Hand-over after visiting a builder of steel switchboard cabinets.

He needs an operating handle for moulded-case breakers up to 800 A. It is a lever handle that screws to the fixed flange beside the door, with a door interlock and a lever that can be made longer. He takes 10,000 a year.

**Given by his cabinet**
- Upright flange slot, 97 x 10 mm, midway between two 6.6 mm holes for M6 screws, 119 mm apart.
- Linkage pin, 8 mm, with lugs 12 mm across and 3 mm wide.
- Door hasp on two M4 screws, 8 mm apart.

**Targets**
- Link stroke at least 20 mm. 1,000 N at the link for at most 80 N at mid-grip, lever short.
- Pivot to tip at most 265 mm when short, because another handle sits below. At least 35 mm more when long, locked at both lengths.
- Swing at least 130° between solid stops. ON and OFF must be told apart across an aisle.
- After a trip the lever leaves ON. Pulled right down, it resets the breaker, which takes 1.5 mm of link travel beyond the toggle's OFF.
- Three padlocks with 9.5 mm shackles at OFF.
- Door open: no switching on. At ON the door stays shut unless a screwdriver (2 N m) frees it from outside. At OFF it opens. Doors sag 1.5 mm either way. He wants at most 8 mm of hasp travel.
- 200 N at mid-grip, lever long, against padlock or interlock. 200 N along the lever must not shift its length.
- Hosed down: IP66.
- At most 32 mm wide, at least 35 mm of finger room behind the grip, at most 1.25 kg.

Works cost should stay under 28 euros. We make cabinet fittings. Tools must pay back within two years, and two people assemble by hand.

---

## What the hand and the breaker ask

I place the grip's middle 212 mm from the pivot with the lever short, and 252 mm with it long. Two load cases follow.

- **Switching:** 1,000 N at the link, all through the stroke.
- **Abuse:** 200 N x 0.252 m = 50 N m at the hub, held by a padlock or by the interlock.

The crank's length is squeezed from both sides. With 12 mm, the hand needs 1,000 x 12 / 212 = 57 N before friction, and the link moves 22.6 mm. A 10 mm crank would give about 19 mm, which is too little. A 15 mm crank would need 71 N before friction, and friction would take it past 80 N.

## Layouts weighed

| Choice | Alternative | Why it loses |
|---|---|---|
| Extension slides on the lever | Folds back behind it | The folded part takes about 25 mm of the 43 mm finger room and leaves 18 |
| Two arms, one each side of the base | One arm | Each hub rivet carries 5.4 kN in one plane: 273 MPa, above a shear yield of about 260 |
| Zinc base | Aluminium die casting | At 1.5° draft the 55 mm deep slide track would narrow from 4.8 to 1.9 mm, and the slide is 3 mm thick |
| Zinc base | Glass-filled nylon | The padlock fin sees an estimated 90 MPa, and damp nylon breaks near 110, which is too little margin |
| Interlock as one straight slide | Pivoted pawl | The hasp moves straight, so a pawl needs a pivot and a link as well |

## A lever that clears the fingers and shows its state

A lever lying parallel to the flange would leave at most 28.5 - 12.6 = 16 mm behind the grip. I therefore park it sloping 12° outward for the padlocks. The lower stop is 3.7° further down, where 43 mm remains. The upper stop is 146.5° above the padlock position. The arms' edges land on the foot at both ends.

The grip has one black half and one red. Black faces the aisle at OFF and red at ON.

The arms are 2.5 mm stainless sheet. They straddle the base, then crank inward to a 10 mm gap, and their flanges meet to form a box. The weakest section is at the bend reliefs, where each arm is 17.8 mm wide. The stress there is 100 N x 166 mm x 8.9 / 1,175 mm⁴ = 126 MPa, against a yield of 515.

## Changing the length

Two flat strips lie outside the arms, joined by two 8 mm pins that run in the arms' 8.3 mm slots. The pins are 27 mm apart, so the outer one carries 200 x 114.25 / 27 = 846 N. The travel is 40 mm.

A button's 10.5 mm collar sits in an 11 mm widening of one arm's slot, with one widening for each length. Pressing the button 3.2 mm lifts the collar into the gap between the arms.

## Carrying 50 N m through a sealed hub

Two solid discs turn in the base's 22 mm bores. Outside them lie the arms, and inside them two steel cheeks with the crank pin. Two rivets, 9.2 mm apart, go through arms, discs and cheeks. At each arm a rivet carries 2.7 kN, or 136 MPa. Beside the cheeks the interlock's push raises this to about 150 MPa.

The rivets are ground to 5.02 mm for reamed 5.00 mm holes, so there is no play and no path for water. O-rings in closed grooves seal the discs, squeezed by 15%.

The crank angle settles the trip behaviour. At ON the crank stands 27° short of dead centre, so the link can pull the lever down. At OFF it stands near dead centre and the link can hardly lift the lever. The breaker's linkage is set so that its toggle reaches OFF with the lever 29° above the padlock position. From there down the link draws another 2.1 mm.

## Making the door and the lever agree

A 3 mm slide carries the hasp's tab at one end and a nose at the other. A cam on the hub has a 27 mm lobe, which holds the slide back when the lever is right down and so frees the door. It also has a shoulder ending at 22 mm radius.

With the door open, the spring brings the nose to 19 mm radius and the shoulder meets it. The throw adds up as follows:

- 3.0 mm of nose on the shoulder
- 2.0 mm of clearance when the door is shut
- 3.0 mm of hasp in the door's hook

That makes 8 mm, the customer's limit, before the 0.5 mm that the screwdriver can add by pushing the slide back to its stop. With 4.5 mm in the hook it would be 9.5 mm, which is 1.5 too many. The nose needs its 3 mm to stop the lever, and the clearance has only 0.5 mm to spare when the door sags, so the latch gives way. At the worst sag 3 - 1.5 = 1.5 mm of it is left, and a first sample must show on the customer's door that this holds.

The nose takes 50 N m / 20.5 mm = 2.4 kN, pushing outward. The slide's sole stands under the nose on the casting's floor, so the guides do not carry this force.

For the screwdriver, a shaft through the side wall turns a finger that pushes a pin in the slide. The finger only pushes, and at rest it stands clear of the whole throw, so normal use never turns the shaft.

## Pieces and how they are made

| Piece | Material | Process and what it asks |
|---|---|---|
| Base | Zinc, chromed | Die cast; draft of 0.6° or more, parting through the fins; bores, seal grooves and threads cut afterwards |
| Arms (2 alike) | Stainless 304 | Progressive die; reliefs at the flange ends, reamed rivet holes |
| Strips | Stainless 304 | Blanked flat |
| Slide, link | 16MnCr5 | Blanked, case hardened, zinc plated; the slide's threaded tab stays soft |
| Inner plate, cheeks | C45 | Blanked; the cheeks are reamed in a jig |
| Cam, defeater crank | Sintered steel | Pressed in one direction, hardened; wide fillets at loaded roots |
| Hub discs, defeater | Stainless 303 | Turned |
| Rivets, guide pins, button | Stainless 304 | Cold headed; rivet shanks ground |
| Grip halves | PA6-GF30 | One mould, two colours |
| Gasket | Nitrile rubber | Moulded; 2.5 mm cord in a 2 mm groove, squeezed by 20% |
| Label | Polyester | Die cut |
| Springs | Stainless 304 | Coiled |

Bought: crank dowel, slide's spring pin, O-rings, clip, grip rivet and washer.

## Putting it together round a one-piece base

1. Fit the hub seals, the defeater's crank, the defeater and its clip.
2. Build cheeks, pin, cam and link on the bench, and push the pack into the base.
3. Press the rivets through the back arm and its disc, then through the pack. Add the front disc and arm, roll the rivet ends over, and weld the arms' flanges together.
4. With the lever at ON, put in slide, pin, spring and inner plate as one unit, and stake the plate.
5. Add back strip, button, spring, front strip and guide pins, and set the pins.
6. Close and rivet the grip. Add label and gasket.

## Check against the brief

| Target | Verdict |
|---|---|
| Flange, linkage pin, hasp screws | Met: M6 at 119 mm, 3 mm link and hasp tab in the 10 mm slot, 8.2 mm notched eye, holes 8 mm apart |
| Stroke 20 mm | Met: 22.6 mm |
| 80 N at the grip | To be tested: 57 N without friction, about 66 N estimated with it |
| 265 mm short, 35 mm more | Met: 239.5 mm and 40 mm, locked at both |
| Swing 130° | Met: 146.5° from padlock position to ON, 150.2° between stops |
| State seen across an aisle | To be tested; black shows at OFF, red at ON |
| Leaves ON after a trip | To be tested against hub friction |
| Reset 1.5 mm | To be tested: 2.1 mm with the linkage set as above, but only about 1.7 mm after the estimated play in the hub and the link's eyes |
| Three 9.5 mm shackles | Met: the opening is 29 x 10.5 mm |
| Door interlock | **Missed:** the defeater needs a return spring, to be tested with a stuck seal. Otherwise the open door blocks the lever, but only after 43° of lift, with the link 1.8 mm past the toggle's OFF. His breaker must be shown to stay off there; if it doesn't, the cam's shoulder must come earlier |
| Screwdriver release, 2 N m | To be tested: the finger sees an estimated 990 MPa against 1,450 |
| Sag 1.5 mm | To be tested on his door: 0.5 mm of clearance or 1.5 mm of latch remains |
| Hasp travel 8 mm | **Missed** by 0.5 mm: 3 + 2 + 3 = 8 mm with the lever, but the screwdriver can push the hasp through the 0.5 mm of clearance behind it, 8.5 mm in all. The throw must shrink by that much, tolerances included, or the customer must be asked whether his limit counts it |
| 200 N against padlock or interlock | To be tested: the padlock fin sees an estimated 90 MPa, and the cam's root sees at most an estimated 910 MPa against 1,450 |
| 200 N along the lever | Met: 4 MPa in the button's 8 mm shank, 50 N on each of four grip keys |
| IP66 | To be tested |
| Width 32 mm | Met: 28.2 mm over the rivets |
| Finger room 35 mm | Met: 43 mm at the lower stop |
| Mass 1.25 kg | About 1.1 kg estimated; to be weighed |
| 28 euros | Not costed. One arm die, one grip mould for both colours, and a base cast with its guides serve it. The tools' payback within two years isn't worked out either; both sums need tool prices and the time two people take by hand, before release |

The weak spots are the two sintered pieces, whose strengths are handbook values, and the slide's blow on its stop. First samples must prove all three. The defeater has no return spring, so the screwdriver must also turn it back; if that is forgotten and the seal sticks, the finger can hold the slide back, and an open door no longer blocks the lever. The defeater must get a return spring before release, strong enough to turn it back when the seal has stuck. Its torque and its anchorage still have to be worked out, and so has its room: only 1.65 mm is free between the defeater's clip and the slide. The model doesn't have this spring.

design.py (build123d, millimetres) builds the pieces and their assembly, and ends with product, the parts list, where each made piece names the folder of its shop programs. Its other words: bodies: what moves as one, the first standing still; joins: how the copies of a body hold; joints: a tree, each at 0 in the pose drawn; after: joints that move first; holds_by: the pair that keeps a setting, or hand, or load; stops: copies that meet at the end of a range; loops: pins that close a linkage; springs: their two ends; order: each copy with the way it comes from, and how far; show: about six seconds of the product at work; stands: false if it is held, hung or bolted down; mounted: what a wall, door or bench holds; set: formed after fitting; hosted: borne by the machine named in part_of; part_of: the larger machine; yearly: how many are made in a year; spec: the ratings, loads, sizes and flows of such a product. Part 1 of 2:

FILE: design.py
"""Flange-mounted operating handle for a circuit breaker, with a telescopic lever and a door interlock."""
from math import atan, atan2, cos, degrees, radians, sin, tan

from build123d import *


# Base: x runs from the OFF end to the ON end, the mounting face is y = 0, z = 0 is the middle plane.
BASE_L, BASE_W = 142, 26
DRAFT, HUB_DRAFT, TRACK_DRAFT = 1, 0.8, 0.6
PIVOT_X, PIVOT_Y = 83.5, -28.5
FOOT_OFF_H, FOOT_ON_H = 27.5, 28.5
REST_X, STEP_X, STEP_H = 11, 25.5, 24.5
SADDLE_R, OFF_SLOPE, ON_SLOPE = 15.2, 8.5, 26.5
STOP_X = 25  # from here on the arms' edges lie flat on the foot at ON
HUMP_X0, HUMP_X1, HUMP_H, HUMP_W, HUMP_R0, HUMP_R1 = 48, 119, 61, 20, 14, 12
FIN_T, FIN_H, FIN_R, FIN_INSET, EAR_X, EAR_H = 8, 60.5, 6, 0.7, 39, 54
LOCK_FIN_H = 55  # between the arms it leaves 5 mm of metal over the outermost padlock
FOOT_EDGE, HUMP_EDGE, FIN_EDGE, ROOT_R = 0.8, 1.8, 1.2, 0.4
BOSS_D, BOSS_H, BORE_D = 29.5, 0.3, 22  # bore of the hub
SEAL_Z, SEAL_BORE, SEAL_CORD, GLAND_D, GLAND_W = 8.4, 21.5, 1.5, 24.5, 1.8  # a closed groove in each bore squeezes its O-ring by 15%
LABEL_L, LABEL_W, LABEL_T, LABEL_R, LABEL_SINK = 43, 14.5, 0.2, 1, 0.3
# Mounting face, to the usual flange cut-out: two M6 screws 119 apart, and a slot of 97 x 10.
MOUNT_PITCH, MOUNT_D, MOUNT_DEPTH = 119, 6, 14
MOUNT_DRILL, MOUNT_DRILL_DEPTH, MOUNT_BOSS = 5, 25, 9
MOUNT_X = [(BASE_L + way * MOUNT_PITCH) / 2 for way in (-1, 1)]
GASKET_INSET, GASKET_R, GASKET_CORD, GASKET_GRIP = 3.5, 6.2, 2.5, 0.3  # it grips the groove's inner wall
GROOVE_W, GROOVE_DEPTH = 3.1, 2  # the cabinet's flange squeezes the gasket by a fifth
CAVITY_W, LINK_ROOM_W, WALL, RIM, END_X, POCKET_R = 12.4, 14, 3.5, 5.5, 23, 1.2
PAD_X0, PAD_X1, PAD_Y, HUB_ROOM_W = 64.1, 97, -12, 10.2  # between these the walls are thicker, as the hub's bearings
ROOM_X, TRACK_W, SPRING_ROOM = 51.5, 4.8, 17  # the slide stands in the track
PLATE_L, PLATE_W, PLATE_T, PLATE_SEAT, PLATE_SLOT, FORK_W = 65, 14, 1.5, 2, 4, 3.3
LUG_X, LUG_L, LUG_W = (35, 68), 3.5, 1

# Lever: x runs from the pivot to the grip.
LEVER_OFF = 192
RESET, ON = -3.7, 146.5  # ends of the swing from the padlock position
TOGGLE_OFF = 29  # the breaker's toggle is at OFF from here down, and the link draws it 2 mm further: a lever pulled right down has reset it
SHEET, BEND_R = 2.5, 2.5
ARM_R, ARM_L, ARM_TIP_R, LEVER_W, ARM_GAP = 14, 180, 4, 22.5, 10
KINK_X, KINK_ANGLE = 11.5, 1
JOG_X, JOG_ANGLE = 45.5, 55  # one thickness off the padlock slot
FLANGE_X0, FLANGE_X1, FLANGE_W = 87.5, 155, 28
RELIEF_W, RELIEF_Y, RELIEF_R = 3, 8.9, 1.4  # bend reliefs as wide as a punch needs
LOCK_X0, LOCK_X1, LOCK_W = 57.5, 76, 10.5  # padlock slot, between centres, for three shackles of 9.5
RIVET_X, RIVET_Y, RIVET_SET_D, RIVET_SET_H, RIVET_BORE = 4.6, 4.6, 6.5, 1, 2.8
RIVET_D, RIVET_HOLE = 5.02, 5  # ground shanks, tight in the reamed arms, discs and cheeks: the pair carries 50 N m without play
RIVET_HEAD_D, RIVET_HEAD_H, RIVET_TAIL, RIVET_LEAD = 7.5, 1.2, 1.9, 0.8
RIVETS = [(RIVET_X, -RIVET_Y), (RIVET_X, RIVET_Y)]
ARM_Z = BASE_W / 2 - SHEET
STRIP_Z = ARM_GAP / 2 + SHEET + 0.2
MID = BASE_W / 2 + RIVET_HEAD_H

# Extension
STRIP_X0, STRIP_X1, STRIP_R = 83, 225, 4
BUTTON_X, PIN_PITCH, SIGHT_D = 111, 27, 4.3
PIN_X = [BUTTON_X - PIN_PITCH / 2, BUTTON_X + PIN_PITCH / 2]
PIN_HEAD_D, PIN_HEAD_H, PIN_CHAMFER = 11.5, 1.8, 0.3
REACH, GUIDE_W, KEYHOLE_D = 40, 8.3, 11  # travel, guide slot and its two locking places
PIN_D, PIN_TAIL_D, PIN_SET_D, PIN_SET_H, PIN_PLAY = 8, 5, 7.5, 1.4, 0.1
BUTTON_D, COLLAR_D, COLLAR_H, STEM_D, TIP_D, TIP_L, PRESS = 8, 10.5, 2.7, 5.8, 4, 3.5, 3.2  # the tip stays in the sight hole
BUTTON_CHAMFER, BUTTON_SPRING_D, BUTTON_WIRE = 0.5, 7.6, 0.7
BUTTON_SPRING_L = 2 * STRIP_Z - COLLAR_H

# Grip
GRIP_X0, GRIP_X1, GRIP_T, GRIP_H, GRIP_FLARE, GRIP_R, GRIP_EDGE = 184, 239.5, 27, 12.6, 3.2, 10.5, 1.2
FLUTE_X, FLUTE_PITCH, FLUTES, FLUTE_R, FLUTE_DEPTH = 218, 3.2, 3, 1.3, 1
POP_X, POP_SEAT, POP_RECESS_D = 210, 11, 8.4
POP_D, POP_HEAD_D, POP_HEAD_H, POP_BULB_D, POP_MANDREL = 3.2, 6.7, 1.3, 4.6, 2
WASHER_D, WASHER_T = 7, 0.5  # ISO 7089, keeps the rivet's blind end off the plastic
GRIP_WALL, RIB_T, RIB_PITCH, KEY_W, KEY_DEPTH = 2.3, 1.5, 12, 3, 3

# Hub, crank and link. Bores, seals, crank pin, cam, the slide's guides and the defeater are greased for life on assembly.
HUB_D, HUB_LEAD = 21.94, 0.6
CRANK_R, CRANK_ANGLE = 12, 77  # near dead centre when padlocked; 27 degrees short of it at ON, so that a trip draws the lever down
CRANK_D, CRANK_L, CRANK_LEAD = 4, 8, 0.63  # hardened dowel to ISO 8734
CHEEK_T, CHEEK_RIM, PEG_X, PEG_D, PEG_L, PEG_HOLE = 2.5, 6, 12, 5, 8.2, 5.1
CAM_T, CAM_RIM, LOBE_R, LAND_R = 3.4, 4.3, 27, 22
LOBE_START, LOBE_END, SHOULDER, LAND_END = 2, -16, -55, -93
CAM_ROOT, CAM_ROOT_R = 15, 2  # the ramp runs into the shoulder in a wide fillet, clear of the slide's nose
LINK_EYE_R, LINK_EYE_D, LINK_BOW = 4.5, 4.15, 12  # the end on the crank pin, bowed round the rivets
LINK_T, LINK_L, LINK_OFFSET, LINK_LEAN = 3, 63, 11.5, 2
LINK_W, LINK_HEAD_W, LINK_HEAD_R, LINK_END, LINK_HEAD, LINK_NECK = 17, 26, 5.5, 10, 6, 13
LINK_HOLE, NOTCH_L, NOTCH_W, NOTCH_R = 8.2, 12.5, 3.2, 1.2  # takes an 8 mm drive pin with lugs

# Door interlock, drawn as the cam holds it back at OFF; in the base's coordinates.
SLIDE_T, TAB_X0, TAB_X1, TAB_Y0, TAB_Y1, NECK_X, NECK_Y = 3, 36.5, 55, 15, 24, 43, 10
HASP_Y, HASP_HOLE_X, HASP_HOLE_D, HASP_THREAD_X, HASP_THREAD_D = 17.5, 42, 4.8, 50, 4
THROW, OVERTRAVEL, RAIL_X, RAIL_W, FRONT_X, SPRING_X, SEAT_X, WINDOW_W = 8, 0.5, 18.5, 4.5, 73, 17.5, 40, 10
TONGUE_L, TONGUE_Y = 4.5, -0.4  # one at each end of the rail runs in a fork of the inner plate
NOSE_L, NOSE_R, NOSE_ANGLE, THROAT_X, THROAT_Y = 4, 0.8, 45, 50.5, -44
BACK_X, BACK_Y, HEEL_X, TOE_X, TOE_H, SOLE_Y = 37, -42, 48, 56, 3.5, -55  # the sole stands right under the nose
SLIDE_SPRING_D, SLIDE_WIRE = 9.4, 1
STUD_X, STUD_Y, STUD_Z, STUD_D, STUD_L, STUD_WALL = 51, -5, 2.3, 3, 8, 0.6  # spring pin to ISO 8752, 3.3 across when free, for the defeater to push
PLAY = 0.2
RAIL_Y0 = -PLATE_SEAT - PLAY
SPRING_Y = RAIL_Y0 - RAIL_W - WINDOW_W / 2
RAIL_Y1 = SPRING_Y - WINDOW_W / 2 - RAIL_W
SLIDE_SPRING_L = SEAT_X - SPRING_X - 0.3
DEFEAT_X, DEFEAT_Y, DEFEAT_BORE, DEFEAT_D, DEFEAT_HEAD_D, DEFEAT_HEAD_H = 56, -11.7, 6, 5.9, 8, 1.6
DEFEAT_FLATS, DEFEAT_LEAD, DRIVER_W, DRIVER_DEPTH = 4.8, 0.3, 1.5, 1.2
FINGER_L, FINGER_R, FINGER_ROOT_R, DEFEAT_HUB_R, DEFEAT_T, DEFEAT_REST = 9, 2.5, 1.5, 4.5, 2, 54  # at rest its finger stands clear of the whole throw
DEFEAT_SEAL_Z, DEFEAT_SEAL_D, DEFEAT_SEAL_W, DEFEAT_SEAL_BORE, DEFEAT_CORD = -9, 4.3, 1.4, 4, 1
CLIP_BORE, CLIP_D, CLIP_T, CLIP_GROOVE_W, CLIP_SHOULDER = 4, 9, 0.7, 0.75, 1.2  # DIN 6799
DEFEAT_FACE = -SLIDE_T / 2 - 0.4
CLIP_Z = DEFEAT_FACE - CLIP_SHOULDER - CLIP_GROOVE_W

UP, DOWN = (Align.CENTER, Align.CENTER, Align.MIN), (Align.CENTER, Align.CENTER, Align.MAX)


def polar(r, angle, about=(0, 0)):
    return about[0] + r * cos(radians(angle)), about[1] + r * sin(radians(angle))


def outline(corners):
    """A polygon of corners (x, y), or (x, y, radius) where they are rounded."""
    with BuildSketch() as shape:
        Polygon(*[c[:2] for c in corners], align=None)
        for x, y, r in (c for c in corners if len(c) == 3):
            fillet(shape.vertices().sort_by_distance((x, y, 0))[0], r)
    face = shape.face()
    return face if face.normal_at().Z > 0 else -face


def mirrored(corners):
    """The corners, and their mirror image about the x axis."""
    return corners + [(x, -y, *r) for x, y, *r in reversed(corners)]


def ring(bore, cord):
    with BuildPart() as seal:
        Torus((bore + cord) / 2, cord / 2)
    return seal.part


def coil(outer, wire, length):
    with BuildPart() as spring:
        Cylinder(outer / 2, length, align=UP)
        Hole(outer / 2 - wire)
    return spring.part


PIVOT = (PIVOT_X, PIVOT_Y)
CRANK = polar(CRANK_R, LEVER_OFF + CRANK_ANGLE, PIVOT)
PLATE_X0 = SPRING_X + PLAY
PLATE_X1 = PLATE_X0 + PLATE_L


def slab(plan, height, edge):
    """One level of the casting, from the parting upward, with its draft and its rounded edge."""
    with BuildPart() as level:
        extrude(plan, height)
        draft(level.faces().filter_by(Axis.Z, reverse=True), Plane.XY, DRAFT)
        fillet(level.edges().group_by(Axis.Z)[-1], edge)
    return level.part


def base_body():
    """The outside of the casting, with the padlock slot and the mouths of the bores."""
    off_x, off_y = polar(SADDLE_R, 90 + OFF_SLOPE, PIVOT)
    taper = atan((ARM_R - LEVER_W / 2) / RELIEF_X0)
    on_x, on_y = polar(ARM_R - STOP_X * tan(taper) - ARM_Z * tan(radians(DRAFT)), LEVER_OFF + ON + 90, polar(STOP_X, LEVER_OFF + ON, PIVOT))
    apex = polar(SADDLE_R / cos(radians(OFF_SLOPE + ON_SLOPE) / 2), 90 + (OFF_SLOPE - ON_SLOPE) / 2, PIVOT)
    foot = [(0, 5), (0, -FOOT_OFF_H, 1.2), (REST_X, -FOOT_OFF_H, 5), (STEP_X, -STEP_H, 1.2),
            (STEP_X, off_y - (off_x - STEP_X) * tan(radians(OFF_SLOPE)), 0.4), (*apex, SADDLE_R),
            (on_x, on_y, 20), (on_x + (on_y + FOOT_ON_H) / tan(taper - radians(LEVER_OFF + ON)), -FOOT_ON_H, 2),
            (BASE_L, -FOOT_ON_H, 1.2), (BASE_L, 5)]
    hump = [(HUMP_X0, -5), (HUMP_X0, -HUMP_H, HUMP_R0), (HUMP_X1, -HUMP_H, HUMP_R1), (HUMP_X1, -5)]
    fins = [(FIN_INSET, -5), (FIN_INSET, -LOCK_FIN_H, FIN_R), (EAR_X, -EAR_H, 0.5), (EAR_X, -FIN_H, 5),
            (BASE_L - FIN_INSET, -FIN_H, FIN_R), (BASE_L - FIN_INSET, -5)]
    with BuildPart() as body:
        add(slab(outline(foot), BASE_W / 2, FOOT_EDGE))
        add(slab(outline(hump), HUMP_W / 2, HUMP_EDGE))
        add(slab(outline(fins), FIN_T / 2, FIN_EDGE))
        shelves = body.faces().filter_by(Plane.XY).filter_by_position(Axis.Z, FIN_T / 2 - 0.1, FIN_T / 2 + 0.1)
        walls = body.faces().filter_by_position(Axis.Z, FIN_T / 2 + 0.1, BASE_W)
        fillet([edge for edge in shelves.edges() if edge in walls.edges()], ROOT_R)
        with Locations(PIVOT):
            Cylinder(BOSS_D / 2, HUMP_W / 2 + BOSS_H, align=UP)
        with BuildSketch():
            with Locations(polar((LOCK_X0 + LOCK_X1) / 2, LEVER_OFF, PIVOT)):
                SlotCenterToCenter(LOCK_X1 - LOCK_X0, LOCK_W, rotation=LEVER_OFF)
        extrude(amount=FIN_T, taper=-2 * DRAFT, mode=Mode.SUBTRACT)
        split(bisect_by=Plane.XZ)
        mirror(about=Plane.XY)
        with Locations((DEFEAT_X, DEFEAT_Y, DEFEAT_HEAD_H - BASE_W / 2)):  # seat of the defeater's head
            Cone(DEFEAT_HEAD_D / 2 + 0.15, DEFEAT_HEAD_D / 2 + 0.1, DEFEAT_HEAD_H, align=DOWN, mode=Mode.SUBTRACT)
            Cone(DEFEAT_BORE / 2 + 0.3, DEFEAT_BORE / 2 - 0.4, 1.2, align=UP, mode=Mode.SUBTRACT)
    return body.part


def gasket_track(offset=0):
    x, y = BASE_L / 2 - GASKET_INSET + offset, BASE_W / 2 - GASKET_INSET + offset
    return outline(mirrored([(-x, y, GASKET_R + offset), (x, y, GASKET_R + offset)]))


def base_core():
    """The room inside the base, and the gasket's groove."""
    pockets = [(SPRING_X, PLATE_X1 + PLAY, PLATE_W + PLAY, PLATE_SEAT, POCKET_R, DRAFT),  # seat of the inner plate
               (END_X - 2, PAD_X0, CAVITY_W, SPRING_ROOM, 0.5, DRAFT),  # spring, and defeater, whose finger rests on the pad
               (SPRING_X, BACK_X + 1, TRACK_W, PLAY - RAIL_Y1, 0.5, TRACK_DRAFT),  # track of the rails
               (BACK_X - 1.5, ROOM_X + 3, TRACK_W, PLAY - SOLE_Y, 0.5, TRACK_DRAFT),  # track of the sole
               (ROOM_X, PAD_X0, CAVITY_W, HUMP_H, POCKET_R, DRAFT),  # lobe of the cam
               (PAD_X0 - 4, PAD_X1 + 4, HUB_ROOM_W, HUMP_H, POCKET_R, HUB_DRAFT),  # cam and crank
               (LUG_X[1] + LUG_L, PLATE_X1 + PLAY, LINK_ROOM_W, -PAD_Y, POCKET_R, DRAFT),  # cores out the foot under the pads
               (PLATE_X1 + PLAY + WALL, PAD_X1 + 4, LINK_ROOM_W, -PAD_Y, POCKET_R, DRAFT),  # likewise, beyond the ribs that the inner plate butts on
               (PAD_X1, BASE_L - END_X + 2, LINK_ROOM_W, HUMP_H, POCKET_R, DRAFT)]  # link
    # The ends are cored out round the screw bosses
    rim, boss = BASE_W / 2 - RIM, MOUNT_BOSS / 2
    end = mirrored([(END_X, rim, POCKET_R), (RIM, rim, 4), (RIM, 2.5, 0.7), (RIM + 2.4, 2.5, 0.7), (MOUNT_X[0] - 2, boss, 1.5), (SPRING_X, boss, 0.7)])
    inside = [(0, 1), (0, WALL - FOOT_OFF_H), (REST_X, WALL - FOOT_OFF_H), (END_X + 1, RAIL_Y1 - 1), (BACK_X - 2, RAIL_Y1 - 1), (BACK_X - 2, BACK_Y),
              (HEEL_X - 2, SOLE_Y - PLAY), (TOE_X + THROW + 1, SOLE_Y - PLAY), (TOE_X + THROW + 4, WALL - HUMP_H),
              (HUMP_X1 - WALL - 0.6, WALL - HUMP_H, HUMP_R1 - WALL), (HUMP_X1 - WALL, WALL - FOOT_ON_H, 1), (BASE_L, WALL - FOOT_ON_H), (BASE_L, 1)]
    with BuildPart() as core:
        extrude(Plane.XZ * outline(end), FOOT_ON_H, taper=DRAFT)
        mirror(about=Plane.YZ.offset(BASE_L / 2))
        for x0, x1, width, depth, corner, taper in pockets:
            with BuildSketch(Plane.XZ):
                with Locations(((x0 + x1) / 2, 0)):
                    RectangleRounded(x1 - x0, width, corner)
            extrude(amount=depth, taper=taper)
        extrude(outline(inside), BASE_W, both=True, mode=Mode.INTERSECT)
        with BuildSketch(Plane.XZ):
            with Locations((BASE_L / 2, 0)):
                add(gasket_track(GASKET_GRIP - GASKET_CORD / 2 + GROOVE_W))
                add(gasket_track(GASKET_GRIP - GASKET_CORD / 2), mode=Mode.SUBTRACT)
        extrude(amount=GROOVE_DEPTH)
    return core.part


def label_recess():
    with BuildPart() as recess:
        with BuildSketch(Plane.XZ.offset(HUMP_H - LABEL_SINK)):
            with Locations((PIVOT_X, 0)):
                RectangleRounded(LABEL_L + 1, LABEL_W + 1, LABEL_R + 0.5)
        extrude(amount=HUMP_H / 2)
    return recess.part


def make_base(staked=True):
    with BuildPart() as base:
        add(base_body())
        add([base_core(), label_recess()], mode=Mode.SUBTRACT)
        with Locations(PIVOT):
            Hole(BORE_D / 2)
        with Locations((*PIVOT, SEAL_Z), (*PIVOT, -SEAL_Z)):
            Cylinder(GLAND_D / 2, GLAND_W, mode=Mode.SUBTRACT)
        with Locations((DEFEAT_X, DEFEAT_Y)):
            Cylinder(DEFEAT_BORE / 2, BASE_W / 2, align=DOWN, mode=Mode.SUBTRACT)
        with Locations(*[Location((x, 0, 0), (-90, 0, 0)) for x in MOUNT_X]):
            Cylinder(MOUNT_D / 2, MOUNT_DEPTH, align=DOWN, mode=Mode.SUBTRACT)
            Cylinder(MOUNT_DRILL / 2, MOUNT_DRILL_DEPTH, align=DOWN, mode=Mode.SUBTRACT)
        if staked:  # four lugs, staked over the inner plate
            with Locations(*[(x, (PLATE_T - PLATE_SEAT) / 2, way * (PLATE_W + PLAY - LUG_W + 0.2) / 2) for x in LUG_X for way in (-1, 1)]):
                Box(LUG_L, PLATE_SEAT - PLATE_T, LUG_W + 0.2)
    return base.part


def make_gasket():
    with BuildPart() as gasket:
        with BuildSketch(Plane.YZ):
            with Locations((BASE_W / 2 - GASKET_INSET, 0)):
                Circle(GASKET_CORD / 2)
        sweep(path=gasket_track().outer_wire())
    return gasket.part


LABEL = mirrored([(-LABEL_L / 2, LABEL_W / 2, LABEL_R), (LABEL_L / 2, LABEL_W / 2, LABEL_R)])


def make_label():
    with BuildPart() as label:
        extrude(outline(LABEL), LABEL_T)
    return label.part


PLATE = mirrored([(RAIL_X + TONGUE_L + THROW + 1, FORK_W / 2, 0.5), (PLATE_X0, FORK_W / 2, 0.5), (PLATE_X0, PLATE_W / 2, POCKET_R),
                  (PLATE_X1, PLATE_W / 2, POCKET_R), (PLATE_X1, FORK_W / 2, 0.5), (FRONT_X - TONGUE_L - OVERTRAVEL - 0.5, FORK_W / 2, 0.5)])
PLATE_WINDOW = mirrored([(NECK_X - OVERTRAVEL, PLATE_SLOT / 2, 0.5), (TAB_X1 + THROW, PLATE_SLOT / 2, 0.5)])


def make_inner_plate():
    """It holds the slide down on both sides of the tab, its forks guide both ends of the rail, and its window ends the throw."""
    with BuildPart() as plate:
        with BuildSketch():
            add(outline(PLATE))
            add(outline(PLATE_WINDOW), mode=Mode.SUBTRACT)
        extrude(amount=PLATE_T)
    return plate.part


NOSE_X = PIVOT_X - LOBE_R
NOSE_TIP = NOSE_X + NOSE_R * (1 / tan(radians(NOSE_ANGLE) / 2) - 1)  # where the flanks of the nose would meet

SLIDE = [(TAB_X1, TAB_Y1, 1.5), (TAB_X0, TAB_Y1, 1.5), (TAB_X0, TAB_Y0, 1.5), (NECK_X, NECK_Y, 1.5), (NECK_X, RAIL_Y0, 0.2),
         (RAIL_X + TONGUE_L, RAIL_Y0, 0.5), (RAIL_X + TONGUE_L, TONGUE_Y, 0.8), (RAIL_X, TONGUE_Y, 0.8),
         (RAIL_X, RAIL_Y0 - RAIL_W, 1.5), (SEAT_X, RAIL_Y0 - RAIL_W, 0.5), (SEAT_X, RAIL_Y1 + RAIL_W, 0.5), (RAIL_X, RAIL_Y1 + RAIL_W, 1.5),
         (RAIL_X, RAIL_Y1, 1.5), (BACK_X, RAIL_Y1, 0.5), (BACK_X, BACK_Y, 3), (HEEL_X, SOLE_Y, 3), (TOE_X, SOLE_Y, 0.5), (TOE_X, SOLE_Y + TOE_H, 1.5),
         (THROAT_X, THROAT_Y, 6), (THROAT_X, PIVOT_Y - (NOSE_TIP - THROAT_X) * tan(radians(NOSE_ANGLE)), 6), (NOSE_TIP, PIVOT_Y, NOSE_R),
         (NOSE_X - NOSE_L, PIVOT_Y, 0.5), (NOSE_X - NOSE_L, RAIL_Y0 - 2 * RAIL_W, 1.5), (TAB_X1 + RAIL_W, RAIL_Y0 - RAIL_W, 1.5),
         (FRONT_X, RAIL_Y0 - RAIL_W, 1.5), (FRONT_X, TONGUE_Y, 0.8), (FRONT_X - TONGUE_L, TONGUE_Y, 0.8), (FRONT_X - TONGUE_L, RAIL_Y0, 0.5), (TAB_X1, RAIL_Y0, 0.2)]


def make_interlock_slide():
    with BuildPart() as slide:
        with BuildSketch():
            add(outline(SLIDE))
            with Locations((HASP_HOLE_X, HASP_Y)):
                Circle(HASP_HOLE_D / 2, mode=Mode.SUBTRACT)
            with Locations((HASP_THREAD_X, HASP_Y)):  # M4 right through, so that the screw of the door hasp takes a lock nut
                Circle(HASP_THREAD_D / 2, mode=Mode.SUBTRACT)
            with Locations((STUD_X, STUD_Y)):
                Circle(STUD_D / 2, mode=Mode.SUBTRACT)
        extrude(amount=SLIDE_T)
    return slide.part


def make_slide_stud():
    with BuildPart() as stud:
        Cylinder(STUD_D / 2, STUD_L, align=DOWN)
        chamfer(stud.edges().filter_by(GeomType.CIRCLE), STUD_WALL / 2)
        Hole(STUD_D / 2 - STUD_WALL)
        with Locations((-STUD_D / 2, 0)):
            Box(STUD_D, 0.6 * STUD_WALL, STUD_L, align=DOWN, mode=Mode.SUBTRACT)
    return stud.part


def make_defeater():
    with BuildPart() as defeater:
        with Locations((0, 0, -BASE_W / 2)):
            Cylinder(DEFEAT_HEAD_D / 2, DEFEAT_HEAD_H, align=UP)
            Cylinder(DEFEAT_D / 2, BASE_W / 2 + DEFEAT_FACE, align=UP)
            chamfer(defeater.edges().group_by(Axis.Z)[-1], DEFEAT_LEAD)
            Box(DRIVER_W, DEFEAT_HEAD_D, DRIVER_DEPTH, align=UP, mode=Mode.SUBTRACT)
        for z, root, width in ((DEFEAT_SEAL_Z - DEFEAT_SEAL_W / 2, DEFEAT_SEAL_D, DEFEAT_SEAL_W), (CLIP_Z, CLIP_BORE, CLIP_GROOVE_W)):
            with BuildSketch(Plane.XY.offset(z)):
                Circle(DEFEAT_HEAD_D / 2)
                Circle(root / 2, mode=Mode.SUBTRACT)
            extrude(amount=width, mode=Mode.SUBTRACT)
        with Locations(*[(way * (DEFEAT_FLATS + DEFEAT_D) / 2, 0, CLIP_Z - DEFEAT_T) for way in (-1, 1)]):
            Box(DEFEAT_D, DEFEAT_D, BASE_W, align=UP, mode=Mode.SUBTRACT)
    return defeater.part


def defeater_seat():
    with BuildSketch() as seat:
        Circle(DEFEAT_BORE / 2)
        Rectangle(DEFEAT_FLATS + PLAY, DEFEAT_HEAD_D, mode=Mode.INTERSECT)
    return seat.face()


def make_defeater_crank():
    """Turned clockwise, its finger pushes the slide's stud back; the slide never has to turn it in normal use."""
    with BuildPart() as crank:
        with BuildSketch() as plan:
            Circle(DEFEAT_HUB_R)
            add(outline([(0, -DEFEAT_HUB_R), (FINGER_L, -DEFEAT_HUB_R, FINGER_R), (FINGER_L, -STUD_D / 2, 0.3), (0, -STUD_D / 2)]))
            fillet(plan.vertices().sort_by_distance((DEFEAT_HUB_R, -STUD_D / 2, 0))[0], FINGER_ROOT_R)
            add(defeater_seat(), mode=Mode.SUBTRACT)
        extrude(amount=-DEFEAT_T)
    return crank.part


def make_clip():
    with BuildPart() as clip:
        with BuildSketch():
            Circle(CLIP_D / 2)
            Circle(CLIP_BORE / 2, mode=Mode.SUBTRACT)
            Rectangle(CLIP_D, 0.84 * CLIP_BORE, align=(Align.MIN, Align.CENTER), mode=Mode.SUBTRACT)
        extrude(amount=CLIP_T)
    return clip.part


CRANK_PIN = polar(CRANK_R, CRANK_ANGLE)
DISC_Z = CAM_T / 2 + CHEEK_T
DISC_T, HUB_TIP_D = ARM_Z - DISC_Z, HUB_D - HUB_LEAD
CHEEK = [(CRANK_PIN[0] - CHEEK_RIM, -RIVET_Y - CHEEK_RIM, 3), (PEG_X - 2, -RIVET_Y - CHEEK_RIM, CHEEK_RIM), (PEG_X + CHEEK_RIM + 2, -1, CHEEK_RIM),
         (CRANK_PIN[0] + 4, CRANK_PIN[1] + CHEEK_RIM, CHEEK_RIM), (CRANK_PIN[0] - CHEEK_RIM, CRANK_PIN[1] + CHEEK_RIM, CHEEK_RIM)]
CHEEK_HOLES = [*[(at, RIVET_HOLE) for at in RIVETS], (CRANK_PIN, CRANK_D)]


def make_hub_disc():
    """The journal, with a lead-in for the seal."""
    with BuildPart() as disc:
        Cone(HUB_TIP_D / 2, HUB_D / 2, HUB_LEAD, align=UP)
        with Locations((0, 0, HUB_LEAD)):
            Cylinder(HUB_D / 2, DISC_T - HUB_LEAD, align=UP)
        with Locations(*RIVETS):
            Hole(RIVET_HOLE / 2)
    return disc.part


def make_crank_cheek():
    """Two of them carry the crank pin in double shear, on either side of cam and link."""
    with BuildPart() as cheek:
        extrude(outline(CHEEK), CHEEK_T)
        for at, d in [*CHEEK_HOLES, ((PEG_X, 0), PEG_HOLE)]:
            with Locations(at):
                Hole(d / 2)
    return cheek.part


def cam_plan():
    """The lobe frees the door with the lever right down; the shoulder stops the lever while the door is open."""
    root, back = polar(CAM_ROOT, SHOULDER), RIVET_X - CAM_RIM
    with BuildSketch() as plan:
        with BuildLine():
            RadiusArc(polar(LOBE_R, LOBE_START), polar(LOBE_R, LOBE_END), LOBE_R)
            ThreePointArc(polar(LOBE_R, LOBE_END), polar((LOBE_R + CAM_ROOT) / 2, (LOBE_END + SHOULDER) / 2), root)
            Line(root, polar(LAND_R, SHOULDER))
            RadiusArc(polar(LAND_R, SHOULDER), polar(LAND_R, LAND_END), LAND_R)
            Polyline(polar(LAND_R, LAND_END), (back, -RIVET_Y), (back + 2, 0), (PEG_X - PEG_D, 0), (PEG_X - 2, PEG_D), polar(LOBE_R, LOBE_START))
        make_face()
        fillet(plan.vertices().sort_by_distance((*root, 0))[1:], 0.5)
        fillet(plan.vertices().sort_by_distance((*root, 0))[0], CAM_ROOT_R)
        with Locations(RIVETS[0]):
            Circle(PEG_HOLE / 2, mode=Mode.SUBTRACT)
    face = plan.face()
    return face if face.normal_at().Z > 0 else -face


def make_cam():
    """One rivet and its peg hold it between the cheeks. It fills the place where a reversed crank pin would go."""
    with BuildPart() as cam:
        extrude(cam_plan(), CAM_T / 2, both=True)
        with Locations((PEG_X, 0)):
            Cylinder(PEG_D / 2, PEG_L)
    return cam.part


def make_crank_pin():
    with BuildPart() as pin:
        with Locations((0, 0, CRANK_LEAD)):
            Cylinder(CRANK_D / 2, CRANK_L - CRANK_LEAD, align=UP)
        fillet(pin.edges().sort_by(Axis.Z)[-1], 0.08 * CRANK_D)
        Cone(CRANK_D / 2 - CRANK_LEAD * tan(radians(15)), CRANK_D / 2, CRANK_LEAD, align=UP)
    return pin.part


LINK = [(-LINK_EYE_R, -LINK_EYE_R, LINK_EYE_R - 0.1), (LINK_EYE_R, -LINK_EYE_R, LINK_EYE_R), (LINK_BOW, 2 * LINK_EYE_R, LINK_BOW),
        *[(LINK_OFFSET + y, LINK_L + x, r) for x, y, r in mirrored(
            [(-LINK_NECK, LINK_W / 2, 3), (-LINK_HEAD, LINK_HEAD_W / 2, 3), (LINK_END, LINK_HEAD_W / 2, LINK_HEAD_R)])],
        (0.3, LINK_EYE_R + 0.5, RIVET_HOLE / 2), (-LINK_EYE_R, 3, LINK_EYE_R - 0.1)]


def link_eye():
    with BuildSketch() as eye:
        with Locations((LINK_OFFSET, LINK_L)):
            Circle(LINK_HOLE / 2)
            RectangleRounded(NOTCH_L, NOTCH_W, NOTCH_R)
    return eye.face()


def make_drive_link():
    with BuildPart() as link:
        with BuildSketch():
            add(outline(LINK))
            add(link_eye(), mode=Mode.SUBTRACT)
            Circle(LINK_EYE_D / 2, mode=Mode.SUBTRACT)
        extrude(amount=LINK_T)
    return link.part


KINK_RISE = (JOG_X - 2 - KINK_X) * tan(radians(KINK_ANGLE))
JOG_DROP = ARM_Z + KINK_RISE - ARM_GAP / 2
JOG_RUN = JOG_DROP / tan(radians(JOG_ANGLE))
RELIEF_X0, RELIEF_X1 = FLANGE_X0 - RELIEF_W, FLANGE_X1 + RELIEF_W
KEYHOLES = [(BUTTON_X, 0), (BUTTON_X + REACH, 0)]


def make_arm():
    top, low, lean = ARM_Z + SHEET, ARM_GAP / 2, SHEET / 2 * tan(radians(JOG_ANGLE) / 2)
    x0, x1 = JOG_X - JOG_RUN / 2, JOG_X + JOG_RUN / 2
    side = [(-ARM_R, ARM_Z), (KINK_X, ARM_Z), (x0 - lean, ARM_Z + KINK_RISE, BEND_R), (x1 - lean, low, BEND_R + SHEET), (ARM_L, low),
            (ARM_L, low + SHEET), (x1 + lean, low + SHEET, BEND_R), (x0 + lean, top + KINK_RISE, BEND_R + SHEET), (KINK_X, top), (-ARM_R, top)]
    plan = [(0, ARM_R), (RELIEF_X0, LEVER_W / 2), (RELIEF_X0, RELIEF_Y, RELIEF_R), (FLANGE_X0, RELIEF_Y, RELIEF_R), (FLANGE_X0, ARM_R + 1),
            (FLANGE_X1, ARM_R + 1), (FLANGE_X1, RELIEF_Y, RELIEF_R), (RELIEF_X1, RELIEF_Y, RELIEF_R), (RELIEF_X1, LEVER_W / 2), (ARM_L, LEVER_W / 2, ARM_TIP_R)]
    out = FLANGE_W / 2
    channel = [(-out, 0), (SHEET - out, 0), (SHEET - out, low, BEND_R), (out - SHEET, low, BEND_R), (out - SHEET, 0), (out, 0),
               (out, low + SHEET, BEND_R + SHEET), (-out, low + SHEET, BEND_R + SHEET)]
    with BuildPart() as arm:
        extrude(Plane.XZ * outline(side), ARM_R + 1, both=True)
        with Locations(((FLANGE_X0 + FLANGE_X1) / 2, 0)):
            Box(FLANGE_X1 - FLANGE_X0, 2 * FLANGE_W, BASE_W, mode=Mode.SUBTRACT)
        extrude(Plane.YZ.offset(FLANGE_X0) * outline(channel), FLANGE_X1 - FLANGE_X0)  # both arms' flanges make a box against sideways knocks
        with BuildSketch():
            add(outline(mirrored(plan)))
            Circle(ARM_R)
            with Locations(*RIVETS):
                Circle(RIVET_HOLE / 2, mode=Mode.SUBTRACT)
            with Locations(((LOCK_X0 + LOCK_X1) / 2, 0)):
                SlotCenterToCenter(LOCK_X1 - LOCK_X0, LOCK_W, mode=Mode.SUBTRACT)
            add(guide_slot(), mode=Mode.SUBTRACT)
        extrude(amount=BASE_W, mode=Mode.INTERSECT)
    return arm.part


def guide_slot():
    with BuildSketch() as slot:
        with Locations((BUTTON_X + REACH / 2, 0)):
            SlotCenterToCenter(PIN_PITCH + REACH, GUIDE_W)
        with Locations(*KEYHOLES):
            Circle(KEYHOLE_D / 2)
    return slot.face()


KEY_X0, KEY_X1, KEY_Y = POP_X - KEY_W / 2 - 0.1, POP_X + KEY_W / 2 + 0.1, LEVER_W / 2 - KEY_DEPTH
STRIP = mirrored([(STRIP_X0, LEVER_W / 2, STRIP_R), (KEY_X0, LEVER_W / 2, 1.2), (KEY_X0, KEY_Y, 0.5), (KEY_X1, KEY_Y, 0.5),
                  (KEY_X1, LEVER_W / 2, 1.2), (STRIP_X1, LEVER_W / 2, 2)])  # the notches key into the grip
FRONT_HOLES = [(PIN_X[0], PIN_D + PIN_PLAY), (BUTTON_X, SIGHT_D), (PIN_X[1], PIN_D + PIN_PLAY)]
BACK_HOLES = [(PIN_X[0], PIN_TAIL_D + PIN_PLAY), (BUTTON_X, GUIDE_W), (PIN_X[1], PIN_TAIL_D + PIN_PLAY)]


def strip(holes):
    with BuildPart() as bar:
        extrude(outline(STRIP), SHEET)
        for x, d in holes:
            with Locations((x, 0)):
                Hole(d / 2)
    return bar.part


def make_front_strip():
    return strip(FRONT_HOLES)


def make_back_strip():
    return strip(BACK_HOLES)


PIN_L = SHEET + 2 * STRIP_Z
PIN_TAIL_L = SHEET + PIN_SET_H * (PIN_SET_D / PIN_TAIL_D) ** 2


def make_guide_pin(riveted=True):
    with BuildPart() as pin:
        Cylinder(PIN_HEAD_D / 2, PIN_HEAD_H, align=UP)
        chamfer(pin.edges().group_by(Axis.Z)[-1], PIN_CHAMFER)
        Cylinder(PIN_D / 2, PIN_L, align=DOWN)
        Cylinder(PIN_TAIL_D / 2, PIN_L + (SHEET if riveted else PIN_TAIL_L), align=DOWN)
        if riveted:
            with Locations((0, 0, -PIN_L - SHEET)):
                Cylinder(PIN_SET_D / 2, PIN_SET_H, align=DOWN)
    return pin.part


BUTTON_L, STEM_TOP = MID - STRIP_Z, 2 * STRIP_Z - PRESS


def make_lock_button():
    with BuildPart() as button:
        Cylinder(BUTTON_D / 2, BUTTON_L, align=DOWN)
        Cylinder(COLLAR_D / 2, COLLAR_H, align=UP)
        Cylinder(STEM_D / 2, STEM_TOP, align=UP)
        Cylinder(TIP_D / 2, STEM_TOP + TIP_L, align=UP)
        ends = button.edges().filter_by(GeomType.CIRCLE).group_by(Axis.Z)
        chamfer(ends[0] + ends[-1], BUTTON_CHAMFER)
    return button.part


def grip_face(x):
    """How far the grip's outer face stands from the seam."""
    return GRIP_H + (x - GRIP_X0) * tan(radians(GRIP_FLARE))


def grip_form(wall):
    """The grip half as a solid, or the room inside it, drafted from the seam."""
    x0, x1, lean = GRIP_X0 + wall, GRIP_X1 - wall, GRIP_H * tan(radians(DRAFT))
    plan = [(x0, 0), (x1, 0), (x1 - lean, grip_face(x1) - wall, GRIP_R - wall), (x0 + lean, grip_face(x0) - wall, GRIP_EDGE + 0.1)]
    with BuildPart() as form:
        extrude(outline(plan), GRIP_T / 2 - wall, both=True)
        draft(form.faces().filter_by(Axis.Z), Plane.ZX, DRAFT)
        fillet(form.edges().filter_by(lambda e: e.center().Y > 1 and abs(e.center().Z) > GRIP_T / 4), GRIP_EDGE)
    return form.part


def grip_room():
    stem, boss = POP_D / 2 + RIB_T, POP_RECESS_D / 2 + RIB_T
    strips = [way * (STRIP_Z + SHEET / 2) for way in (-1, 1)]
    with BuildPart() as room:
        add(grip_form(GRIP_WALL))
        with BuildSketch(Plane.XZ.offset(-GRIP_H - GRIP_WALL)):  # ribs
            with Locations(*[(POP_X + k * RIB_PITCH, 0) for k in (-1, 0, 1)]):
                Rectangle(RIB_T, GRIP_T)
        extrude(amount=GRIP_H + GRIP_WALL, taper=DRAFT / 2, mode=Mode.SUBTRACT)
        with BuildSketch(Plane.XZ.offset(-GRIP_H)):  # keys
            with Locations(*[(POP_X, z) for z in strips]):
                Rectangle(KEY_W, 2 * SHEET)
        extrude(amount=GRIP_H - KEY_Y - 0.05, taper=DRAFT, mode=Mode.SUBTRACT)
        revolve(outline([(POP_X, 0), (POP_X + stem, 0), (POP_X + stem + 0.15, POP_SEAT - 3, 1), (POP_X + boss, POP_SEAT - 1.5, 1),
                         (POP_X + boss + 0.3, GRIP_T), (POP_X, GRIP_T)]), Axis((POP_X, 0, 0), (0, 1, 0)), mode=Mode.SUBTRACT)
        for x0, x1, depth in ((GRIP_X0 - 1, KEY_X0, LEVER_W / 2), (KEY_X0 - 1, KEY_X1 + 1, KEY_Y), (KEY_X1, STRIP_X1 + 1, LEVER_W / 2)):
            with BuildSketch(Plane.XZ):  # slots for the strips
                with Locations(*[((x0 + x1) / 2, z) for z in strips]):
                    Rectangle(x1 - x0, SHEET + 0.3)
            extrude(amount=-depth - 0.05, taper=0.55)
    return room.part


def grip_bore():
    with BuildPart() as bore:
        hole, recess = POP_X + POP_D / 2 + 0.05, POP_X + POP_RECESS_D / 2
        revolve(outline([(POP_X, 0), (hole, 0), (hole + 0.12, POP_SEAT), (recess, POP_SEAT), (recess + 0.1, GRIP_H + 4), (POP_X, GRIP_H + 4)]),
                Axis((POP_X, 0, 0), (0, 1, 0)))
    return bore.part


def grip_body():
    with BuildPart() as body:
        add(grip_form(0))
        flutes = [FLUTE_X + k * FLUTE_PITCH for k in range(FLUTES)]
        with Locations(*[(x, grip_face(x) + FLUTE_R - FLUTE_DEPTH) for x in flutes]):
            Cylinder(FLUTE_R, GRIP_T + 1, mode=Mode.SUBTRACT)
    return body.part


def make_grip_half():
    with BuildPart() as half:
        add(grip_body())
        add([grip_room(), grip_bore()], mode=Mode.SUBTRACT)
    return half.part


def make_grip_rivet():
    """Blind rivet as set, with its mandrel broken off inside."""
    r, bore, end = POP_D / 2, POP_MANDREL / 2, -2 * POP_SEAT - WASHER_T
    section = [(0, -4), (bore, -4), (bore, POP_HEAD_H), (POP_HEAD_D / 3, POP_HEAD_H), (POP_HEAD_D / 2, POP_HEAD_H / 3), (POP_HEAD_D / 2, 0),
               (r, 0), (r, end), (POP_BULB_D / 2, end, 0.2), (POP_BULB_D / 2, end - 2.3, 1.8), (0, end - 2.3)]
    with BuildPart() as rivet:
        revolve(Plane.XZ * outline(section), Axis.Z)
    return rivet.part


def make_grip_washer():
    with BuildPart() as washer:
        Cylinder(WASHER_D / 2, WASHER_T, align=UP)
        Hole(POP_D / 2)
    return washer.part


def rivet_section(rolled, d=RIVET_D):
    """Half section of the semi-tubular hub rivet: the head below, the hollow end above."""
    r, bore, top = d / 2, RIVET_BORE / 2, BASE_W + (RIVET_SET_H if rolled else RIVET_TAIL)
    end = ([(r, BASE_W), (RIVET_SET_D / 2, BASE_W), (RIVET_SET_D / 2, top, 0.8), (bore, top, 0.6)] if rolled
           else [(r, top - RIVET_LEAD), (RIVET_D / 2 - RIVET_LEAD / 4, top), (bore, top)])
    return [(0, -RIVET_HEAD_H), (RIVET_HEAD_D / 2 - 1, -RIVET_HEAD_H), (RIVET_HEAD_D / 2, -RIVET_HEAD_H / 2), (RIVET_HEAD_D / 2, 0), (r, 0),
            *end, (bore, BASE_W), (0, BASE_W - 0.4)]


def make_hub_rivet(rolled=True):
    with BuildPart() as rivet:
        revolve(Plane.XZ * outline(rivet_section(rolled)), Axis.Z)
    return rivet.part


frame = Location((0, 0, MID))
lever = frame * Location((*PIVOT, 0), (0, 0, LEVER_OFF))
defeat = frame * Location((DEFEAT_X, DEFEAT_Y, 0), DEFEAT_REST)
link = frame * Location(CRANK, LINK_LEAN)
over = Rotation(180, 0, 0)

if __name__ == "__main__":
    arm, disc, grip, pin, rivet = make_arm(), make_hub_disc(), make_grip_half(), make_guide_pin(), make_hub_rivet()
    cheek, hub_seal = make_crank_cheek(), ring(SEAL_BORE, SEAL_CORD)
    assembly = Compound(children=[
        frame * make_base(),  # Base-1
        frame * Location((BASE_L / 2, GASKET_CORD / 2 - GROOVE_DEPTH, 0), (90, 0, 0)) * make_gasket(),  # Gasket-1
        frame * Location((PIVOT_X, LABEL_SINK - HUMP_H, 0), (90, 0, 0)) * make_label(),  # Label-1
        frame * Location((0, -PLATE_SEAT, 0), (-90, 0, 0)) * make_inner_plate(),  # Inner plate-1
        frame * Location((0, 0, -SLIDE_T / 2)) * make_interlock_slide(),  # Interlock slide-1
        frame * Location((SEAT_X - SLIDE_SPRING_L, SPRING_Y, 0), (0, 90, 0)) * coil(SLIDE_SPRING_D, SLIDE_WIRE, SLIDE_SPRING_L),  # Interlock spring-1
        frame * Location((STUD_X, STUD_Y, STUD_Z)) * make_slide_stud(),  # Slide stud-1
        defeat * make_defeater(),  # Defeater-1
        defeat * Location((0, 0, CLIP_Z)) * make_defeater_crank(),  # Defeater crank-1
        defeat * Location((0, 0, DEFEAT_SEAL_Z)) * ring(DEFEAT_SEAL_BORE, DEFEAT_CORD),  # Defeater seal-1
        defeat * Location((0, 0, CLIP_Z), 270 - DEFEAT_REST) * make_clip(),  # Defeater clip-1
        *[lever * side * Location((0, 0, DISC_Z)) * disc for side in (Location(), over)],  # Hub disc
        *[frame * Location((*PIVOT, z)) * hub_seal for z in (SEAL_Z, -SEAL_Z)],  # Hub seal
        *[lever * Location((0, 0, z)) * cheek for z in (CAM_T / 2, -DISC_Z)],  # Crank cheek
        lever * make_cam(),  # Cam-1
        frame * Location((*CRANK, -CRANK_L / 2)) * make_crank_pin(),  # Crank pin-1
        link * Location((0, 0, -LINK_T / 2)) * make_drive_link(),  # Drive link-1
        *[lever * side * arm for side in (Location(), over)],  # Arm
        *[lever * Location((x, y, -BASE_W / 2)) * rivet for x, y in RIVETS],  # Hub rivet
        lever * Location((0, 0, STRIP_Z)) * make_front_strip(),  # Front strip-1
        lever * Location((0, 0, -STRIP_Z - SHEET)) * make_back_strip(),  # Back strip-1
        *[lever * Location((x, 0, STRIP_Z + SHEET)) * pin for x in PIN_X],  # Guide pin
        lever * Location((BUTTON_X, 0, -STRIP_Z)) * make_lock_button(),  # Lock button-1
        lever * Location((BUTTON_X, 0, COLLAR_H - STRIP_Z)) * coil(BUTTON_SPRING_D, BUTTON_WIRE, BUTTON_SPRING_L),  # Button spring-1
        lever * grip,  # Black grip-1
        lever * over * grip,  # Red grip-1
        lever * Location((POP_X, POP_SEAT, 0), (-90, 0, 0)) * make_grip_rivet(),  # Grip rivet-1
        lever * Location((POP_X, -POP_SEAT, 0), (90, 0, 0)) * make_grip_washer(),  # Grip washer-1
    ])


def on_lever(x, z):
    return [*polar(x, LEVER_OFF, PIVOT), MID + z]


def finger(slide):
    """How far the defeater is turned when its finger meets the stud of the slide at that place."""
    return degrees(atan2(STUD_Y - DEFEAT_Y, STUD_X + slide - DEFEAT_X)) - DEFEAT_REST


Z, INWARD, ALONG, ACROSS = [0, 0, 1], [0, 1, 0], [*polar(1, LEVER_OFF), 0], [*polar(1, LEVER_OFF + 90), 0]
BACK = [0, 0, -1]
EYE = [*(link * Location((LINK_OFFSET, LINK_L))).position]
DWELL, BLOCKED = 6.5, 180 - LEVER_OFF - SHOULDER
HOOKED = LOBE_R - LAND_R - 2  # where the shut door holds the slide: it may sag 1.5 either way, and still latches and frees the lever
STAINLESS = {"material": "stainless steel 304", "finish": "stainless steel"}

product = {
    "name": "Flange-mounted disconnect handle",
    "yearly": 10000,
    "part_of": "circuit breaker cabinet",
    "stands": False,
    "mounted": ["Base-1"],
    "pieces": {
        "Base": {"folder": "base", "material": "zinc", "finish": "chrome", "set": True,
                 "threads": [{"male": False, "d": MOUNT_D, "pitch": 1, "from": [x, 0, 0], "to": [x, -MOUNT_DEPTH, 0]} for x in MOUNT_X]},
        "Gasket": {"folder": "gasket", "material": "rubber NBR", "finish": "black rubber"},
        "Label": {"folder": "label", "material": "PET", "finish": "#2b4a3c plastic"},
        "Inner plate": {"folder": "inner_plate", "material": "steel C45", "finish": "zinc steel"},
        "Interlock slide": {"folder": "interlock_slide", "material": "case-hardening steel 16MnCr5", "finish": "zinc steel"},
        "Interlock spring": {"folder": "interlock_spring", "material": "stainless steel 304", "finish": "stainless steel"},
        "Slide stud": {"bought": "slotted spring pin ISO 8752 3 x 8, heavy duty, 6.32 kN", "material": "spring steel", "finish": "oiled spring steel", "grams": 0.26},
        "Defeater": {"folder": "defeater", "material": "stainless steel 303", "finish": "stainless steel"},
        "Defeater crank": {"folder": "defeater_crank", "material": "sintered steel", "finish": "blackened steel"},  # nickel steel FN-0205
        "Defeater seal": {"bought": "ORING 4x1"},
        "Defeater clip": {"bought": "DIN6799 4"},
        "Hub disc": {"folder": "hub_disc", "material": "stainless steel 303", "finish": "stainless steel"},
        "Hub seal": {"bought": "ORING 21.5x1.5"},
        "Crank cheek": {"folder": "crank_cheek", "material": "steel C45", "finish": "blackened steel"},
        "Cam": {"folder": "cam", "material": "sintered steel", "finish": "blackened steel"},  # nickel steel FN-0205
        "Crank pin": {"bought": "hardened dowel pin 4 m6 x 8, steel, ISO 8734", "material": "hardened steel, 60 HRC", "finish": "ground steel", "grams": 0.79},
        "Drive link": {"folder": "drive_link", "material": "case-hardening steel 16MnCr5", "finish": "zinc steel"},
        "Arm": {"folder": "arm", **STAINLESS},  # quarter-hard strip, which yields at 515 MPa
        "Hub rivet": {"folder": "hub_rivet", **STAINLESS, "set": True},  # cold-drawn wire, which yields at 450 MPa
        "Front strip": {"folder": "front_strip", **STAINLESS},  # quarter-hard strip
        "Back strip": {"folder": "back_strip", **STAINLESS},  # quarter-hard strip
        "Guide pin": {"folder": "guide_pin", **STAINLESS, "set": True},
        "Lock button": {"folder": "lock_button", **STAINLESS},
        "Button spring": {"folder": "button_spring", **STAINLESS},
        "Black grip": {"folder": "grip_half", "material": "PA6-GF30", "finish": "#1c222b plastic"},
        "Red grip": {"folder": "grip_half", "material": "PA6-GF30", "finish": "#b93a32 plastic"},
        "Grip rivet": {"bought": "blind rivet 3.2 x 28, dome, aluminium, grip 21 to 24", "material": "aluminium AlMg3.5", "finish": "aluminium", "grams": 1, "set": True},
        "Grip washer": {"bought": "ISO7089 M3", **STAINLESS},
    },
    "bodies": {
        "frame": ["Base-1"],
        "lever": ["Arm-1", "Arm-2", "Hub disc-1", "Hub disc-2", "Crank cheek-1", "Crank cheek-2", "Cam-1", "Crank pin-1", "Hub rivet-1", "Hub rivet-2"],
        "link": ["Drive link-1"],
        "interlock": ["Interlock slide-1", "Slide stud-1"],
        "defeater": ["Defeater-1", "Defeater crank-1", "Defeater seal-1", "Defeater clip-1"],
        "extension": ["Front strip-1", "Back strip-1", "Guide pin-1", "Guide pin-2", "Black grip-1", "Red grip-1", "Grip rivet-1", "Grip washer-1", "Button spring-1"],
        "button": ["Lock button-1"],
    },
    "joins": [
        ["Label-1", "Base-1", "glue"],
        ["Gasket-1", "Base-1", "press"],  # stretched round the inner wall of its groove
        ["Base-1", "Inner plate-1", "stake"],
        ["Slide stud-1", "Interlock slide-1", "press"],
        ["Arm-1", "Arm-2", "weld"],  # laser seams between the flanges, once the hub is riveted
        *[[f"Hub rivet-{k}", "Arm-1", "stake"] for k in (1, 2)],
        *[[f"Hub rivet-{k}", tight, "press"] for k in (1, 2)  # the tight shanks also seal their holes
          for tight in ("Arm-2", "Hub disc-1", "Hub disc-2", "Crank cheek-1", "Crank cheek-2")],
        *[["Crank pin-1", f"Crank cheek-{side}", "press"] for side in (1, 2)],
        *[[f"Guide pin-{k}", "Back strip-1", "stake"] for k in (1, 2)],
        ["Grip rivet-1", "Grip washer-1", "stake"],
    ],
    "joints": [
        {"name": "lever", "type": "hinge", "on": "frame", "moves": "lever", "at": on_lever(0, 0), "axis": Z, "range": [RESET, ON],
         "holds_by": ["Hub seal-1", "Hub disc-1"]},  # the seals only drag; installed, it hangs down at OFF, and the breaker's toggle holds it at ON
        {"name": "link", "type": "turn-slide", "on": "frame", "moves": "link", "at": EYE, "axis": INWARD, "about": Z,
         "hosted": True},  # its eye is pinned to the breaker's bell crank and runs on a flat arc
        {"name": "interlock", "type": "slide", "on": "frame", "moves": "interlock", "at": [SEAT_X, SPRING_Y, MID], "axis": [1, 0, 0], "range": [-OVERTRAVEL, THROW],
         "after": {"lever": BLOCKED}},
        {"name": "defeater", "type": "hinge", "on": "frame", "moves": "defeater", "at": [DEFEAT_X, DEFEAT_Y, MID], "axis": Z,
         "range": [0, finger(-OVERTRAVEL)], "after": {"interlock": -OVERTRAVEL}, "holds_by": ["Defeater seal-1", "Base-1"]},
        {"name": "extension", "type": "slide", "on": "lever", "moves": "extension", "at": on_lever(BUTTON_X, 0), "axis": ALONG, "range": [0, REACH],
         "after": {"button": PRESS}, "holds_by": ["Lock button-1", "Arm-2"]},
        {"name": "button", "type": "slide", "on": "extension", "moves": "button", "at": on_lever(BUTTON_X, 0), "axis": Z, "range": [0, PRESS]},
    ],
    "loops": [{"between": ["lever", "link"], "at": [*CRANK, MID], "axis": Z}],
    "stops": [
        {"joint": "lever", "at": RESET, "between": ["Arm-1", "Base-1"]},
        {"joint": "lever", "at": ON, "between": ["Arm-1", "Base-1"]},
        {"joint": "interlock", "at": -OVERTRAVEL, "between": ["Interlock slide-1", "Inner plate-1"]},
        {"joint": "interlock", "at": THROW, "between": ["Interlock slide-1", "Inner plate-1"]},
        {"joint": "defeater", "at": 0, "between": ["Defeater crank-1", "Base-1"]},
        {"joint": "defeater", "at": finger(-OVERTRAVEL), "between": ["Defeater crank-1", "Slide stud-1"]},
        {"joint": "extension", "at": 0, "between": ["Guide pin-1", "Arm-1"]},
        {"joint": "extension", "at": REACH, "between": ["Guide pin-2", "Arm-1"]},
        {"joint": "button", "at": 0, "between": ["Lock button-1", "Back strip-1"]},
        {"joint": "button", "at": PRESS, "between": ["Lock button-1", "Front strip-1"]},
    ],
    "springs": [
        {"copy": "Interlock spring-1", "from": ["frame", [SEAT_X - SLIDE_SPRING_L, SPRING_Y, MID]], "to": ["interlock", [SEAT_X, SPRING_Y, MID]]},
        {"copy": "Button spring-1", "from": ["extension", on_lever(BUTTON_X, STRIP_Z)], "to": ["button", on_lever(BUTTON_X, COLLAR_H - STRIP_Z)]},
    ],
    "spec": {
        "size": [295, None, None],
        "ip": 66,
        "mates": [["Base-1", "M6"], ["Base-1", f"holes {MOUNT_PITCH}"], ["Interlock slide-1", "M4"]],
        "work": [{"drive": "lever", "by": "hand", "out": "link.slide", "travel": 22, "newtons": 1000}],
        "loads": [{"joint": "lever", "newtons": 200}],
    },
